I visited a wholesaler that supplies plumbers who fit sump pumps in house basements. They want a quiet check valve for the pump's discharge pipe, and expect to take 50,000 a year. When the pump stops, the water in the riser must not run back into the pit. The valves they sell now slam, and the thump carries through the house.

**Where it goes**
- The pipe is 1-1/2 inch Schedule 40 PVC, 48.26 mm outside and 40.9 mm inside.
- It is often already fixed to the wall, so its ends can't be spread. There is at least 100 mm of clear, straight pipe on each side of the gap that the plumber cuts.
- Most lines are vertical, but some run level.
- Fitting should take an ordinary screwdriver. The valve must come out again without cutting the pipe.

**Targets**
- Fitted length: at most 300 mm. Width: at most 95 mm anywhere.
- Mass: at most 600 g, as only the pipe carries it.
- Highest lift: 7 m, so it must stand 70 kPa, open or shut.
- It must open at 2 kPa or less, upright and with no water above it.
- The water carries grit and hair, and reaches 50 °C when a washing machine drains into the pit.
- Life: 100,000 pump starts.
- It must close without a thump.
- The owner must be able to see whether water is moving or something is stuck, with the valve in place. The plumber must be able to see which way round it goes.

**The maker**
The maker moulds plastic fittings. Each moulded piece can have its own tool at this volume. Assembly is by hand with simple jigs, and there is no furnace for heat-treating metal.

# The design

**What makes a check valve thump**

A valve slams when it is still open as the column starts to fall back. So it has to be nearly shut by the time the flow stops, which calls for a short closing travel and something other than backflow to drive it. Level lines rule out relying on gravity.

A spring-loaded disc on a central stem has the shortest travel. For a 48 mm disc with the pipe's full area round it, the chamber needs √(48² + 40.9²) = 63 mm inside, about 70 mm outside, so it would fit. But its stem and guide stay in the middle of the flow, where hair collects. I choose a hinged flapper with a light spring, because it swings aside.

I slope the seat 15°, with the low side at the hinge. The open flapper stands about 77° from level, so it swings only 61.8°. A flat seat would need the whole 77°. The disc's rim touches the outlet cone on both sides before it is upright, so it can't pass over centre and stay open.

**Making room beside the pipe**

The hinge pin lies 31 mm from the pipe's axis. A drum centred on the pipe that clears the pin's ends would be about 94 mm across, 96 mm over its ribs, and half of that room would be empty. I shift an 82.5 mm drum 7.5 mm towards the hinge instead. It is 84.5 mm over the ribs. An off-centre cone leads back to the pipe. When open, the flapper's seal and knob reach only 3 to 4 mm inside the line of the 40.9 mm bore.

**Getting into a fixed pipe**

Cemented sockets would not come out again. I use two rubber sleeves, each with two worm-drive clamps. Their bores have no stop, so both sleeves can slide right onto the pipes. The body with its spigots is 140 mm long: it goes sideways into a gap of about 145 mm, and the sleeves slide back over the spigots. Each sleeve is 88 mm long, which the 100 mm of clear pipe allows. The fitted length is 88 + 90 + 88 = 266 mm.

The sleeves are TPE, 48 mm in bore and 58 mm outside, each with a track for the clamp at both ends. The spigots taper from 48.5 to 48.1 mm, so the same bore fits spigot and pipe. The clamps are bought: SAE J1508 type F, size 32, stainless, 40 to 63 mm. I rate the valve at 83 kPa (12 psi), which I expect the clamped sleeves to hold.

**The body and its seam**

The owner has to see in, so the body is clear rigid PVC. Brass would fail on that and on mass: about 30,000 mm² of body at 2 mm is 510 g, and the sleeves add some 140 g. With a 3.5 mm wall the drum's hoop stress is 0.083 × 37.75 / 3.5 = 0.9 MPa. I allow 5 MPa, since PVC loses more than half its strength at 50 °C.

The body has to open for the flapper to go in. A screwed flange outside the drum needs about 8 mm a side, which makes 98 mm. So I cement the joint. The outlet body's tongue wedges into a groove in the inlet dish, and its wall slides over a 5 mm lap. At 83 kPa the seam carries 0.083 × π/4 × 75.5² = 370 N on about 2,400 mm² of cemented flank, or 0.15 MPa. ASTM D2564 asks 6.2 MPa of PVC cement after 72 hours at room temperature, which leaves plenty for the loss at 50 °C. A half-round key lines up the two off-centre halves. The price is that nobody can open the valve to clean it.

Both halves are injection moulded. The inlet's core forms dish, groove, seat and bore, and two side pins form the hinge holes. The outlet body narrows from its wide end, so one core leaves that way while two jaws form the ribbed outside. The ribs and the raised flow arrow lie on the parting or square to it, so the jaws release them.

**Seat, flapper and seal**

The seat is a round bead, 43.5 mm across and 0.6 mm high, on a tube cut at the slope. The cut end is oval, but the bead is round in its own plane, so a round seal meets it evenly. The seal is 3 mm EPDM of 50 Shore A, die-cut to 48 mm, and reaches 2.25 mm past the crest.

Back pressure presses the flapper down with 0.083 × π/4 × 43.5² = 123 N. The flapper is moulded PVC, 4.6 mm thick at the rim and 5.5 mm at the crown. As a plate held at the bead it sees about 2.4 MPa at 4.6 mm; the small socket for the spring may double that locally. The seal buttons over a hollow knob underneath, so no fastener pierces the disc. The eyes are 6.3 mm wide and 7 mm long on a 6 mm pin, with the long way along the flow, so the flapper can settle flat as the rubber squeezes.

The pin is moulded PVC and passes loosely through two posts. Once the outlet body is on, its wall stops the pin after about 0.8 mm of sliding. That suits hand assembly: there is no clip and no riveting.

**The spring**

The flapper and seal weigh about 22 g, a moment of roughly 6 N mm about the pin. I want several times that on the seat in any position. The spring is 0.9 mm stainless spring wire, 301, with seven turns of 8.1 mm mean diameter:

- Rate: 193,000 × 0.9⁴ / (64 × 8.1 × 7.08) = 34.5 N mm per radian.
- Shut, wound up 50°: 30 N mm.
- Open, wound up 111.8°: 67 N mm, or about 1,030 MPa at the inside of the coil.

With about four turns and the same closing torque, the open torque would rise to 95 N mm and the stress to 1,440 MPa. Seven turns fit between the flapper's arms. The wire is formed on a CNC wire former and passivated.

**Order of assembly**

1. Stretch the seal over the flapper's knob and set the flapper on the seat, eyes between the posts.
2. Hold the wound spring in a jig, with its hook in the flapper and its short leg in the dish's groove. Push the pin through, and check that the flapper returns.
3. Cement the outlet body on, with its notch over the key. Let it set and test with water.
4. Put two opened clamps on each sleeve, push the sleeves up to the shoulders and tighten the inner clamps. The plumber tightens the outer ones. Between fixed pipes he first loosens the inner clamps and moves the sleeves onto the pipes, then tightens all four.

**Check against the brief**

- Length: met, 266 mm.
- Width: met, 84.5 mm; about 92 mm if a clamp is turned so that its screw lies opposite the bulge.
- Mass: met by estimate, about 470 g.
- Pressure: the drum's wall, the seam and the flapper meet 70 kPa by calculation. The inlet dish has a flat floor, which bends, so it is to be tested. So are the sleeves: at 83 kPa the water pushes each pipe out with 152 N, and only clamped friction on plain spigots and pipe resists it.
- Opening: met by calculation, (30 + 6) / (32 × 1,486 mm²) = 0.76 kPa.
- Closing in level lines: met by calculation, 30 N mm against 6.
- Water at 50 °C: the stress in the drum's wall is low enough; the dish and the sleeves' grip when warm are to be tested.
- Grit and hair: to be tested. The middle of the flow is clear, but the spring lies open in the chamber, where hair can catch.
- 100,000 starts: not met as drawn, and to be tested once the spring is changed. This is the weakest point. The spring as drawn has no fatigue margin: it sees 1,030 MPa, and handbooks allow stress-relieved stainless wire about 1,000 MPa (53% of its strength) for so many cycles. Without a furnace the wire isn't even stress-relieved. More closing torque would make this worse. Before release the spring must get about nine turns, which fit between the arms and bring it to some 900 MPa at the same closing torque, and be bought stress-relieved.
- No thump: to be tested on a riser.
- Holding the column: to be tested, above all at low head, where the spring adds only about 1 N.
- View and direction: met, by the clear body and the arrow.
- Fitting and removal: met with a screwdriver, given a gap of about 145 mm.
- 50,000 a year: not shown. The times for hand assembly and for the cement to set are still to be worked out.

design.py (build123d, millimetres) builds the pieces and their assembly, and ends with product, the parts list, where each made piece names the folder of its shop programs. Its other words: bodies: what moves as one, the first standing still; joins: how the copies of a body hold; joints: a tree, each at 0 in the pose drawn; holds_by: the pair that keeps a setting, or hand, or load; flexible: thin and springy; stops: copies that meet at the end of a range; springs: their two ends; order: each copy with the way it comes from, and how far; show: about six seconds of the product at work; stands: false if it is held, hung or bolted down; mounted: what a wall, door or bench holds; part_of: the larger machine; yearly: how many are made in a year; spec: the ratings, loads, sizes and flows of such a product.

FILE: design.py
"""Quiet check valve for a sump pump, 1-1/2 inch: a sprung flapper in a clear body, between two clamped rubber couplings."""
from math import cos, radians, sin, tan

from build123d import *


DRAFT, FINE_DRAFT, ROOT_R = 1, 0.6, 0.9
ON_BASE = (Align.CENTER, Align.CENTER, Align.MIN)

# Coupling
COUPLING_L, COUPLING_D, COUPLING_EDGE = 88, 58, 0.6
COUPLING_BORE = 48  # grips 1-1/2 inch Schedule 40 pipe, 48.26 outside
LIP_D, LIP_H = 58.8, 4.5
TRACK_D, TRACK_W = 56.2, 14.4
SEAM_W, SEAM_H, SEAM_ANGLE = 0.4, 0.15, 100  # the mould's seam, down both sides

# Both bodies: z = 0 is their joint, and the bulge lies toward -x
BODY_D, BULGE = 82.5, 7.5
WALL = 3.5
SPIGOT_D, SPIGOT_L, SPIGOT_DRAFT = 48.5, 25, 0.5  # 48.3 under the clamp, as 1-1/2 inch Schedule 40 pipe
INLET_BORE, OUTLET_BORE = 39, 40.9  # at the mouths; the second is the bore of that pipe
LEAD_L, LEAD_ANGLE = 1.6, 30  # leads the coupling on

# Cemented joint: the bell slides over the dish's lap, and its tongue wedges in the dish's groove
TONGUE_H, TONGUE_T, WEDGE = 3, 1.75, 5  # the tongue's section
TIGHT = 0.03  # on each flank of the groove, so that the softened faces are pressed together
TRAP = 0.3  # room under the tongue for surplus cement
LAP_H, LAP_T, LAP_DRAFT, LAP_LEAD = 5, 2.25, 2.5, 0.5  # it ends under the pin's way in
KEY_R, KEY_L, KEY_PLAY = 1.8, 1.5, 0.1  # keeps the two spigots in line; it lies outside the tongue

# Inlet body
INLET_H, DISH_H = 11, 9
SHOULDER_D = 52  # the coupling's stop
TUBE_D, SEAT_Z, SLOPE = 46, 16.4, 15
BEAD_D, BEAD_R, BEAD_H = 43.5, 0.9, 0.6  # the seat's crest, round in its own plane and concentric with the seal
POST_Y, POST_T, POST_W = 17.7, 5, 10
PERCH_W, PERCH_H, PERCH_LAND = 4.6, 2, 1  # ramp under the spring's short leg
GROOVE_FLOOR, GROOVE_MOUTH, GROOVE_DEPTH = 1.2, 2, 1.4  # keeps that leg on the ramp
PIP_X, PIP_D, PIP_H = -32, 4.5, 1.8  # stud under the dish

# Outlet body
OUTLET_H, DRUM_H, DRUM_TOP_D, BLEND_R = 79, 29, 81.2, 20
COLLAR_D, COLLAR_H = 58.5, 4
RIBS, RIB_Z, RIB_L, RIB_D, RIB_SUNK = 4, 15, 16, 4, 1
ARROW_Z, ARROW_H = 47, 0.3
ARROW = [(-1.5, 0), (1.5, 0), (1.5, 7), (3.5, 7), (0, 13), (-3.5, 7), (-1.5, 7)]

# Flapper and seal: z = 0 is the back of the seal
DISC_D, RIM_H, RIM_R, DOME_H, CROWN_D = 48, 4.6, 3.4, 5.5, 7
REACH, DROP = 32, 2  # the pin lies so far from the middle of the disc, and so far under it
ARM_Y, ARM_T, ARM_H, ARM_END, EYE_R, HEEL_R = 11.4, 6, 6.5, 8, 5.3, 5
DIMPLE_D, DIMPLE_DEPTH = 6, 0.3
SOCKET_D, SOCKET_DEPTH = 1.4, 3  # blind; the spring's hook presses on its floor
SEAL_D, SEAL_T = DISC_D, 3
SEAL_HOLE = 9.6
SEAL_H = 2.65  # 50 Shore A, as the rated back pressure squeezes it on the seat
NECK_D, KNOB_D, KNOB_H, KNOB_LAND, KNOB_BORE = 10, 19, 5.5, 1, 5.5  # the seal is stretched over this knob
BELLY = 0.2  # draft of the disc's underside, for the slides that form the knob

# Hinge; the body's wall keeps the pin in
PIN_D, PIN_L, PIN_EDGE = 6, 53.5, 2
PIN_HOLE, EYE_SLOT = 6.3, 7  # the slot lets the seal settle flat, squeezed or not
SWING = 61.8  # here the flapper's rim meets the cone
SEAT = Pos(0, 0, SEAT_Z) * Rot(0, -SLOPE, 0)
FLAPPER = SEAT * Pos(0, 0, BEAD_H + SEAL_H)
PIN = (FLAPPER * Pos(-REACH, 0, -DROP)).position

# Torsion spring, about the pin's middle; opening winds it tighter
WIRE, COIL_R, TURNS, PITCH, COIL_Y, BEND_R = 0.9, 4.05, 7, 1.05, 10.5, 1.8
SHORT_LEG, SHORT_ANGLE, KNEE_H, HOOK_H = 10, 60, 11, 10
PRELOAD = 50  # degrees
COIL_ANGLE = 360 * TURNS + 90 - SHORT_ANGLE
LEG_WAY = Vector(cos(radians(SHORT_ANGLE)), 0, sin(radians(SHORT_ANGLE)))
LEG_OUT = Vector(LEG_WAY.Z, 0, -LEG_WAY.X)
COIL_START = LEG_OUT * COIL_R + (0, COIL_Y, 0)
COIL_END = Vector(COIL_R, COIL_Y - PITCH * COIL_ANGLE / 360, 0)
FOOT = COIL_START - LEG_WAY * SHORT_LEG
LONG_LEG = [COIL_END, COIL_END + (0, 0, KNEE_H), *((FLAPPER * Pos(0, 0, z)).position - PIN for z in (HOOK_H, DOME_H - SOCKET_DEPTH))]

# Worm-drive clamp, SAE J1508 type F size 32; its screw lies at +x and points along y
BAND_W, BAND_T, BAND_BITE, CLAMP_PLAY, TAIL_R = 12.7, 0.6, 0.4, 0.05, 1.5
BAND_R, LAYER = TRACK_D / 2 - BAND_BITE, BAND_T + CLAMP_PLAY
BAND_START, BAND_CLIMB = -19.5, (328, 340)  # degrees from the housing
BAND_TAIL = 63  # degrees; all four clamps are drawn up alike
SCOOP_R, SCOOP = 14, 0.7  # the tail's end is cut hollow
SLOTS, SLOT_L, SLOT_W, SLOT_STEP, SLOT_LEAN = 35, 7, 1.1, 5, 5
SCREW_X, HOUSING_D, HOUSING_L, HOUSING_EDGE = 33.8, 10.8, 16, 1.6
SADDLE_L, SADDLE_W, SADDLE_H, SADDLE_EDGE = 13, 14.3, 3.2, 1.3
WORM_D, WORM_L, JOURNAL_D = 9, 13, 6
FLANGE_D, FLANGE_L, HEX_AF, HEX_L = 8.4, 3.5, 8, 6
DRIVE_W, DRIVE_DEPTH, INDENT = 1.3, 2.2, 0.8

# Heights in the product; each clamp's height, the bearing of its housing and the turn of its screw
JOINT_Z = COUPLING_L + INLET_H
UPPER_Z = JOINT_Z + OUTLET_H
HEIGHT = UPPER_Z + COUPLING_L
TRACK_Z = LIP_H + TRACK_W / 2
CLAMPS = [(TRACK_Z, 156, -60), (COUPLING_L - TRACK_Z, 186, 60), (UPPER_Z + TRACK_Z, 184, 40), (HEIGHT - TRACK_Z, 146, 40)]


def polar(r, angle):
    return r * cos(radians(angle)), r * sin(radians(angle))


def lean(height, draft=DRAFT):
    return height * tan(radians(draft))


def drafted(d, height, draft):
    """Both radii and the height of a round feature that narrows upward from the diameter d, or widens if draft is negative."""
    return d / 2, d / 2 - lean(height, draft), height


def circle(part, z, d):
    """The round edge at the height z whose diameter is nearest to d."""
    return min(part.edges().filter_by(GeomType.CIRCLE).filter_by_position(Axis.Z, z - 0.01, z + 0.01), key=lambda edge: abs(edge.radius - d / 2))


def spigot():
    """The outside of a spigot, from its shoulder at z = 0."""
    with BuildPart() as p:
        root, tip, length = drafted(SPIGOT_D, SPIGOT_L - LEAD_L, SPIGOT_DRAFT)
        with BuildSketch(Plane.XZ):
            Polygon((0, 0), (root, 0), (tip, length), (tip - lean(LEAD_L, LEAD_ANGLE), SPIGOT_L), (0, SPIGOT_L), align=None)
        revolve(axis=Axis.Z)
    return p.part


def bell(wall=0.0):
    """The outlet body's drum and off-centre cone, up to the collar, set in by wall."""
    with BuildPart() as p:
        for z, x, d in (0, -BULGE, BODY_D), (DRUM_H, -BULGE, DRUM_TOP_D), (OUTLET_H - COLLAR_H, 0, COLLAR_D):
            with BuildSketch(Plane.XY.offset(z)):
                with Locations((x, 0)):
                    Circle(d / 2 - wall)
        loft(ruled=True)
        fillet(p.edges().filter_by_position(Axis.Z, DRUM_H - 1, DRUM_H + 1), BLEND_R - wall)
    return p.part


def tongue(depth, tight=0.0):
    """The joint's tapered ring, from z = 0 down to depth, with both flanks set in by tight."""
    root, tip = TONGUE_T / 2 - tight, TONGUE_T / 2 - tight - lean(depth, WEDGE)
    with BuildPart() as p:
        with BuildSketch(Plane.XZ):
            with Locations((BODY_D / 2 - WALL + TONGUE_T / 2, 0)):
                Polygon((-root, 0), (-tip, -depth), (tip, -depth), (root, 0), align=None)
        revolve(axis=Axis.Z)
    return Pos(-BULGE, 0, 0) * p.part


def key(play=0.0):
    """The half-round key on the dish's rim, grown by play."""
    with BuildPart() as p:
        with Locations(((KEY_L + KEY_PLAY - BODY_D) / 2 - BULGE, 0, 0)):
            Cylinder(KEY_R + play, KEY_L + 2 * play, rotation=(0, 90, 0))
        split(bisect_by=Plane.XY)
    return p.part


def post():
    """A hinge post, from the pin's axis down into the dish's floor."""
    depth = PIN.Z + DISH_H - WALL / 2
    foot = POST_W / 2 + lean(depth)
    with BuildPart() as p:
        with BuildSketch(Plane.XZ):
            Polygon((-foot, -depth), (foot, -depth), (POST_W / 2, 0), (-POST_W / 2, 0), align=None)
            Circle(POST_W / 2)
        extrude(amount=POST_T, both=True)
        with BuildSketch(Plane.XY.offset(-depth)):
            Rectangle(2 * POST_W, POST_T + 2 * lean(depth, FINE_DRAFT))
        extrude(amount=depth + POST_W, taper=FINE_DRAFT, mode=Mode.INTERSECT)
    return p.part


def make_inlet_body():
    outer, lap = BODY_D / 2, BODY_D / 2 - WALL
    flat, floor, inner, crown = outer - DISH_H, WALL - DISH_H, lap - LAP_T, lap - lean(LAP_H - 2 * LAP_LEAD, LAP_DRAFT)
    knee = floor + inner - flat
    with BuildPart() as p:
        # seat tube, cut off on the slope, and its bead
        with Locations((0, 0, floor)):
            Cone(*drafted(TUBE_D, 2 * SEAT_Z, FINE_DRAFT), align=ON_BASE)
        split(bisect_by=Plane(SEAT), keep=Keep.BOTTOM)
        with Locations(SEAT * Pos(0, 0, BEAD_H - BEAD_R)):
            Torus(BEAD_D / 2, BEAD_R)
        # dish with its lap, groove, key and stud
        with BuildSketch(Plane.XZ.shift_origin((-BULGE, 0, 0))):
            with BuildLine():
                Polyline((flat, floor), (0, floor), (0, -DISH_H), (flat, -DISH_H))
                RadiusArc((flat, -DISH_H), (outer, 0), -DISH_H)
                Polyline((outer, 0), (lap, 0), (crown, LAP_H - 2 * LAP_LEAD), (crown - LAP_LEAD, LAP_H), (inner + lean(LAP_H - knee), LAP_H), (inner, knee))
                RadiusArc((inner, knee), (flat, floor), inner - flat)
            make_face()
        revolve(axis=Axis((-BULGE, 0, 0), (0, 0, 1)))
        add(tongue(TONGUE_H + TRAP, TIGHT), mode=Mode.SUBTRACT)
        add(key())
        with Locations((PIP_X, 0, -DISH_H - PIP_H)):
            Cone(PIP_D / 2 - 0.3, PIP_D / 2, PIP_H, align=ON_BASE)
        # shoulder, spigot and bore
        with Locations((0, 0, -INLET_H)):
            Cone(SHOULDER_D / 2, SHOULDER_D / 2 + 0.5, INLET_H - DISH_H + 1, align=ON_BASE)
            add(spigot(), rotation=(180, 0, 0))
        with Locations((0, 0, -INLET_H - SPIGOT_L)):
            Cone(*drafted(INLET_BORE, SPIGOT_L + INLET_H + 2 * SEAT_Z, -SPIGOT_DRAFT), align=ON_BASE, mode=Mode.SUBTRACT)
        fillet([circle(p, floor, TUBE_D), circle(p, -INLET_H, SPIGOT_D)], ROOT_R)
        # hinge posts
        with Locations(PIN):
            with GridLocations(0, 2 * POST_Y + POST_T, 1, 2):
                add(post())
            Cylinder(PIN_HOLE / 2, PIN_L, rotation=(90, 0, 0), mode=Mode.SUBTRACT)
        # grooved perch for the spring's short leg
        mouth = PIN + FOOT + LEG_OUT * (WIRE / 2 - GROOVE_DEPTH)
        toe, top = (mouth.X + lean(z - mouth.Z, 90 - SHORT_ANGLE) for z in (floor, PERCH_H))
        back = top + GROOVE_DEPTH / LEG_WAY.Z + PERCH_LAND
        with BuildPart():
            with BuildSketch(Plane.XZ.offset(-COIL_Y)):
                Polygon((toe, floor), (back + lean(PERCH_H - floor), floor), (back, PERCH_H), (top, PERCH_H), align=None)
            extrude(amount=PERCH_W, both=True)
            with BuildSketch(Plane.XY.offset(floor)):
                with Locations((top, COIL_Y)):
                    Rectangle(2 * POST_W, PERCH_W)
            extrude(amount=DISH_H, taper=DRAFT, mode=Mode.INTERSECT)
            with BuildSketch(Plane(mouth, LEG_OUT, LEG_WAY)):
                Polygon((0, GROOVE_MOUTH / 2), (0, -GROOVE_MOUTH / 2), (GROOVE_DEPTH, -GROOVE_FLOOR / 2), (GROOVE_DEPTH, GROOVE_FLOOR / 2), align=None)
            extrude(amount=SHORT_LEG, both=True, mode=Mode.SUBTRACT)
    return p.part


def make_outlet_body():
    ceiling = OUTLET_H - COLLAR_H
    with BuildPart() as rib:
        with BuildSketch(Plane.XZ):
            SlotOverall(RIB_L, RIB_D, rotation=90)
            split(bisect_by=Plane.YZ)
        revolve(axis=Axis.Z)
    with BuildPart() as p:
        # flow arrow, raised on the cone
        with BuildSketch(Plane.XZ):
            with Locations((0, ARROW_Z)):
                Polygon(*ARROW, align=None)
        extrude(amount=BODY_D)
        add(bell(-ARROW_H), mode=Mode.INTERSECT)
        # the mould's seam, down both sides
        with BuildPart():
            with Locations((0, 0, RIB_Z)):
                Box(2 * BODY_D, SEAM_W, ceiling - RIB_Z - 1, align=ON_BASE)
            add(bell(-SEAM_H), mode=Mode.INTERSECT)
        # bell, collar, spigot and ribs
        add(bell())
        with Locations((0, 0, ceiling)):
            Cylinder(COLLAR_D / 2, COLLAR_H, align=ON_BASE)
        with Locations((0, 0, OUTLET_H)):
            add(spigot())
        with Locations((-BULGE, 0, RIB_Z)), PolarLocations(BODY_D / 2 - RIB_SUNK, RIBS):
            add(rib.part)
        # chamber and bore
        add(bell(WALL), mode=Mode.SUBTRACT)
        with Locations(Pos(0, 0, OUTLET_H + SPIGOT_L) * Rot(180, 0, 0)):
            Cone(*drafted(OUTLET_BORE, SPIGOT_L + COLLAR_H, -FINE_DRAFT), align=ON_BASE, mode=Mode.SUBTRACT)
        fillet([*p.edges().filter_by_position(Axis.Z, ceiling - 0.01, ceiling + 0.01).sort_by(SortBy.LENGTH)[:2], circle(p, OUTLET_H, SPIGOT_D)], ROOT_R)
        # tongue and notch of the joint
        add(tongue(TONGUE_H))
        add(key(KEY_PLAY), mode=Mode.SUBTRACT)
    return p.part


def make_flapper():
    heel, tip = -REACH - EYE_R, -SEAL_H - KNOB_H
    with BuildPart() as p:
        # two cranked arms with slotted eyes, drafted both ways from z = 0
        with BuildSketch(Plane.XZ) as side:
            with BuildLine():
                eye = CenterArc((-REACH, -DROP), EYE_R, 180, 150)
                Polyline(eye @ 1, (EYE_R + DROP - REACH, 0), (-ARM_END, 0), (-ARM_END, RIM_H), (heel + 0.6, ARM_H), (heel - lean(DROP), 0), eye @ 0)
            make_face()
            fillet(side.vertices().sort_by(Axis.Y)[-1], HEEL_R)
            with Locations((-REACH, -DROP)):
                SlotOverall(EYE_SLOT, PIN_HOLE, rotation=90, mode=Mode.SUBTRACT)
        extrude(amount=DISC_D / 2, both=True)
        with BuildSketch():
            with Locations((-REACH, 0)), GridLocations(0, 2 * ARM_Y + ARM_T, 1, 2):
                Rectangle(2 * REACH, ARM_T)
        extrude(amount=2 * ARM_H, both=True, taper=DRAFT, mode=Mode.INTERSECT)
        # domed disc and hollow knob
        with BuildSketch(Plane.XZ) as half:
            with BuildLine():
                dome = TangentArc((CROWN_D / 2, DOME_H), (DISC_D / 2 - 0.2, RIM_H), tangent=(1, -0.03))
                Polyline(dome @ 1, (DISC_D / 2, 0), (NECK_D / 2, -BELLY), (NECK_D / 2, -SEAL_H), (KNOB_D / 2, -SEAL_H - BELLY / 2),
                         (KNOB_D / 2, -SEAL_H - KNOB_LAND), (SEAL_HOLE / 2 - 0.3, tip), (KNOB_BORE / 2, tip),
                         (KNOB_BORE / 2 - 0.2, 0), (0, 0), (0, DOME_H), dome @ 0)
            make_face()
            fillet(half.vertices().sort_by_distance(dome @ 1)[0], RIM_R)
        revolve(axis=Axis.Z)
        with Locations((0, 0, DOME_H)):
            CounterBoreHole(SOCKET_D / 2, DIMPLE_D / 2, DIMPLE_DEPTH, SOCKET_DEPTH)
    return p.part


def make_seal():
    with BuildPart() as p:
        with BuildSketch():
            Circle(SEAL_D / 2)
            Circle(SEAL_HOLE / 2, mode=Mode.SUBTRACT)
        extrude(amount=SEAL_T)
    return p.part


def make_hinge_pin():
    with BuildPart() as p:
        Cylinder(PIN_D / 2, PIN_L, rotation=(90, 0, 0))
        fillet(p.edges().filter_by(GeomType.CIRCLE), PIN_EDGE)
    return p.part


def make_spring():
    with BuildPart() as p:
        with BuildLine() as path:
            Line(FOOT, COIL_START)
            turns = Helix(PITCH, PITCH * COIL_ANGLE / 360, COIL_R, mode=Mode.PRIVATE)
            add(Plane((0, COIL_Y, 0), LEG_OUT, (0, -1, 0)) * turns)
            FilletPolyline(*LONG_LEG, radius=BEND_R)
        with BuildSketch(Plane(FOOT, z_dir=LEG_WAY)):
            Circle(WIRE / 2)
        sweep(path=path.wire())
    return p.part


def make_coupling():
    barrel = LIP_H + TRACK_W
    end = [(COUPLING_BORE / 2, 0), (LIP_D / 2, 0), (LIP_D / 2, LIP_H), (TRACK_D / 2, LIP_H), (TRACK_D / 2, barrel), (COUPLING_D / 2, barrel)]
    with BuildPart() as p:
        with BuildSketch(Plane.XZ) as half:
            Polygon(*end, *((r, COUPLING_L - z) for r, z in reversed(end)), align=None)
            fillet(half.vertices().filter_by(lambda v: abs(v.X - TRACK_D / 2) > 0.1), COUPLING_EDGE)
        revolve(axis=Axis.Z)
        # seam on the lips and the barrel
        for d, z, height in (LIP_D, LIP_H / 2, LIP_H), (COUPLING_D, COUPLING_L / 2, COUPLING_L - 2 * barrel), (LIP_D, COUPLING_L - LIP_H / 2, LIP_H):
            with Locations((0, 0, z)), PolarLocations(d / 2, 2):
                Box(2 * SEAM_H, SEAM_W, height - 2 * (COUPLING_EDGE + SEAM_H))
    return p.part


def make_clamp_band():
    climb, top = BAND_CLIMB
    with BuildPart() as p:
        # one turn on the rubber, then up over its own end
        with BuildSketch():
            with BuildLine():
                for r in BAND_R, BAND_R + BAND_T:
                    under = CenterArc((0, 0), r, BAND_START, climb - BAND_START)
                    over = CenterArc((0, 0), r + LAYER, top, 360 + BAND_TAIL - top)
                    ThreePointArc(under @ 1, polar(r + LAYER / 2, (climb + top) / 2), over @ 0)
                for r, angle in (BAND_R, BAND_START), (BAND_R + LAYER, BAND_TAIL):
                    Line(polar(r, angle), polar(r + BAND_T, angle))
            make_face()
        extrude(amount=BAND_W / 2, both=True)
        fillet(p.edges().filter_by(GeomType.LINE).filter_by(Plane.XY).group_by(Axis.Y)[-1], TAIL_R)
        # slots for the worm, from the tail backward; where the band overlaps, in the outer turn only
        for angle in (BAND_TAIL - n * SLOT_STEP for n in range(1, SLOTS + 1)):
            start = BAND_R + BAND_T + CLAMP_PLAY / 4 if angle > BAND_START else BAND_R - BAND_T
            with BuildSketch(Plane.YZ.rotated((0, 0, angle)).offset(start)):
                SlotOverall(SLOT_L, SLOT_W, rotation=90 - SLOT_LEAN)
        with BuildSketch(Plane.YZ.rotated((0, 0, BAND_TAIL)).offset(BAND_R + BAND_T + CLAMP_PLAY / 4)):
            with Locations((SCOOP_R - SCOOP, 0)):
                Circle(SCOOP_R)
        extrude(amount=4 * BAND_T, mode=Mode.SUBTRACT)
    return p.part


def make_clamp_housing():
    base = BAND_R + LAYER + BAND_T + CLAMP_PLAY
    with BuildPart() as p:
        # barrel over the screw, saddle over the band
        with BuildSketch(Plane.XZ):
            with Locations((SCREW_X, 0)):
                Circle(HOUSING_D / 2)
                Rectangle(SCREW_X - base - 2 * CLAMP_PLAY, HOUSING_D, align=(Align.MAX, Align.CENTER))
        extrude(amount=HOUSING_L / 2, both=True)
        fillet(p.edges().filter_by(Plane.XZ).filter_by_position(Axis.X, base + 1, 2 * SCREW_X), HOUSING_EDGE)
        with BuildSketch(Plane.XZ) as saddle:
            with Locations((BAND_R + SADDLE_H, 0)):
                Rectangle(SADDLE_H + 1, SADDLE_W, align=(Align.MAX, Align.CENTER))
            fillet(saddle.vertices().group_by(Axis.X)[-1], SADDLE_EDGE)
        extrude(amount=SADDLE_L / 2, both=True)
        # way for the band, and room for the screw
        Cylinder(TRACK_D / 2, SADDLE_W, mode=Mode.SUBTRACT)
        Cylinder(base, BAND_W, mode=Mode.SUBTRACT)
        with Locations(Pos(SCREW_X, 0, 0) * Rot(90, 0, 0)):
            Cylinder(WORM_D / 2 + 2 * CLAMP_PLAY, WORM_L + 4 * CLAMP_PLAY, mode=Mode.SUBTRACT)
            Cylinder(JOURNAL_D / 2 + CLAMP_PLAY, HOUSING_L, mode=Mode.SUBTRACT)
    return p.part


def make_clamp_screw():
    flange = HOUSING_L / 2 + 2 * CLAMP_PLAY
    top = flange + FLANGE_L + HEX_L
    with BuildPart() as p:
        # chamfered hexagon, flange, journals and worm
        with BuildSketch(Plane.XY.offset(top)):
            RegularPolygon(HEX_AF / 2, 6, major_radius=False, rotation=30)
        extrude(amount=-HEX_L)
        with Locations((0, 0, top - HEX_L)):
            Cone(HEX_AF / 2 + HEX_L, HEX_AF / 2 - 0.1, HEX_L, align=ON_BASE, mode=Mode.INTERSECT)
        with Locations((0, 0, flange)):
            Cylinder(FLANGE_D / 2, FLANGE_L, align=ON_BASE)
        Cylinder(JOURNAL_D / 2, 2 * flange)
        Cylinder(WORM_D / 2, WORM_L)  # its thread runs in the band's slots
        with Locations((0, 0, top)):
            Cylinder(HEX_AF / 2 - INDENT, INDENT, mode=Mode.SUBTRACT)
            Box(2 * HEX_AF, DRIVE_W, 2 * DRIVE_DEPTH, mode=Mode.SUBTRACT)
    return p.part


BODY = Pos(0, 0, JOINT_Z)
HINGE = PIN + (0, 0, JOINT_Z)
CLAMP_AT = [Pos(0, 0, z) * Rot(0, 0, bearing) for z, bearing, _ in CLAMPS]
SCREW_AT = [at * Pos(SCREW_X, 0, 0) * Rot(-90, 0, 0) * Rot(0, 0, -turn) for at, (*_, turn) in zip(CLAMP_AT, CLAMPS)]

if __name__ == "__main__":
    coupling, band, housing, screw = make_coupling(), make_clamp_band(), make_clamp_housing(), make_clamp_screw()
    assembly = Compound(children=[
        BODY * make_inlet_body(),  # Inlet body-1
        BODY * make_outlet_body(),  # Outlet body-1
        BODY * FLAPPER * make_flapper(),  # Flapper-1
        BODY * FLAPPER * Pos(0, 0, -SEAL_T) * make_seal(),  # Seal-1
        Pos(HINGE) * make_hinge_pin(),  # Hinge pin-1
        Pos(HINGE) * make_spring(),  # Spring-1
        *[Pos(0, 0, z) * Rot(0, 0, SEAM_ANGLE) * coupling for z in (0, UPPER_Z)],  # Coupling
        *[at * band for at in CLAMP_AT],  # Clamp band
        *[at * housing for at in CLAMP_AT],  # Clamp housing
        *[at * screw for at in SCREW_AT],  # Clamp screw
    ])

CLEAR, UP, DOWN, OFF_SEAT = "clear #a274a4 plastic", [0, 0, 1], [0, 0, -1], Plane(SEAT).z_dir
CLAMP = {"bought": "worm-drive hose clamp SAE J1508 type F size 32, 40-63 mm, stainless", "material": "stainless steel 304", "finish": "stainless steel"}
CLAMP_COPIES = {n: [f"Clamp {part}-{n}" for part in ("band", "housing", "screw")] for n in range(1, len(CLAMPS) + 1)}
BAR = 0.83  # 12 psi, the rating with clamped couplings

product = {
    "name": "Quiet sump pump check valve, 1-1/2 inch",
    "yearly": 50000,
    "pieces": {
        "Inlet body": {"folder": "inlet_body", "material": "PVC", "finish": CLEAR},
        "Outlet body": {"folder": "outlet_body", "material": "PVC", "finish": CLEAR},
        "Flapper": {"folder": "flapper", "material": "PVC", "finish": "white plastic"},
        "Seal": {"folder": "seal", "material": "rubber EPDM", "finish": "black rubber"},
        "Hinge pin": {"folder": "hinge_pin", "material": "PVC", "finish": "white plastic"},
        "Spring": {"folder": "spring", "material": "stainless spring steel 301", "finish": "stainless steel", "flexible": True},
        "Coupling": {"folder": "coupling", "material": "TPE", "finish": "black rubber"},
        "Clamp band": CLAMP,
        "Clamp housing": CLAMP,
        "Clamp screw": CLAMP,
    },
    "bodies": {"body": ["Inlet body-1"], "flapper": ["Flapper-1", "Seal-1"], **{f"screw {n}": [f"Clamp screw-{n}"] for n in CLAMP_COPIES}},
    "joins": [
        ["Outlet body-1", "Inlet body-1", "glue"],  # solvent cement in the groove and on the lap
        ["Seal-1", "Flapper-1", "snap"],  # the rubber is stretched over the knob like a button
        ["Coupling-1", "Inlet body-1", "clamp"],
        ["Coupling-2", "Outlet body-1", "clamp"],
        *[[f"Clamp band-{n}", f"Coupling-{(n + 1) // 2}", "clamp"] for n in CLAMP_COPIES],  # the outer two are only snug until the pipes are in
    ],
    "joints": [
        {"name": "swing", "type": "hinge", "on": "body", "moves": "flapper", "at": HINGE, "axis": [0, -1, 0], "range": [0, SWING], "holds_by": "load"},  # water opens it, the spring shuts it
        *[{"name": f"tighten {n}", "type": "hinge", "on": "body", "moves": f"screw {n}", "at": at.position, "axis": -Plane(at).z_dir,
           "holds_by": [f"Clamp screw-{n}", f"Clamp housing-{n}"]} for n, at in enumerate(SCREW_AT, 1)],
    ],
    "stops": [{"joint": "swing", "at": 0, "between": ["Seal-1", "Inlet body-1"]}, {"joint": "swing", "at": SWING, "between": ["Flapper-1", "Outlet body-1"]}],
    "springs": [{"copy": "Spring-1", "from": ["body", HINGE + FOOT], "to": ["flapper", HINGE + LONG_LEG[-1]]}],
    "order": [
        {"put": ["Inlet body-1"]},
        {"group": "flapper", "steps": [{"put": ["Flapper-1"]}, {"put": ["Seal-1"], "from": -OFF_SEAT, "travel": 10}]},
        {"put": ["@flapper"], "from": OFF_SEAT, "travel": 30},
        {"put": ["Spring-1"], "from": OFF_SEAT, "travel": 30},  # held wound up until the pin is in
        {"put": ["Hinge pin-1"], "from": [0, -1, 0], "travel": 60},
        {"put": ["Outlet body-1"], "from": UP, "travel": 40},
        # the clamps go over the lips opened, and the inner two are tightened last
        {"group": "lower coupling", "steps": [{"put": ["Coupling-1"]}, {"put": CLAMP_COPIES[1], "from": DOWN, "travel": 25}, {"put": CLAMP_COPIES[2], "from": UP, "travel": 25}]},
        {"put": ["@lower coupling"], "from": DOWN, "travel": 35},
        {"group": "upper coupling", "steps": [{"put": ["Coupling-2"]}, {"put": CLAMP_COPIES[3], "from": DOWN, "travel": 25}, {"put": CLAMP_COPIES[4], "from": UP, "travel": 25}]},
        {"put": ["@upper coupling"], "from": UP, "travel": 35},
    ],
    "show": [
        {"move": {f"tighten {n}": 360 for n in CLAMP_COPIES}, "seconds": 1},
        {"move": {"swing": SWING}, "seconds": 1.5},
        {"move": {"swing": 45}, "seconds": 0.8},
        {"move": {"swing": SWING}, "seconds": 0.8},
        {"move": {"swing": 0}, "seconds": 2},
    ],
    "stands": False,
    "mounted": ["Coupling-1", "Coupling-2"],  # in use the two pipes hold it
    "part_of": "sump pump discharge line",
    "spec": {
        "size": [None, None, HEIGHT],
        "grams": 470,
        "loads": [*({"in": copy, "bar": BAR} for copy in ("Inlet body-1", "Outlet body-1", "Coupling-1", "Coupling-2")),
                  {"on": "Flapper-1", "newtons": 125, "way": -OFF_SEAT, "at": (BODY * FLAPPER * Pos(0, 0, DOME_H)).position}],
        "flows": [{"of": "water", "bar": BAR, "in": [0, 0, 5], "out": [0, 0, HEIGHT - 5], "open": {"swing": SWING}, "shut": {"swing": 0}, "bore": 38}],
    },
}
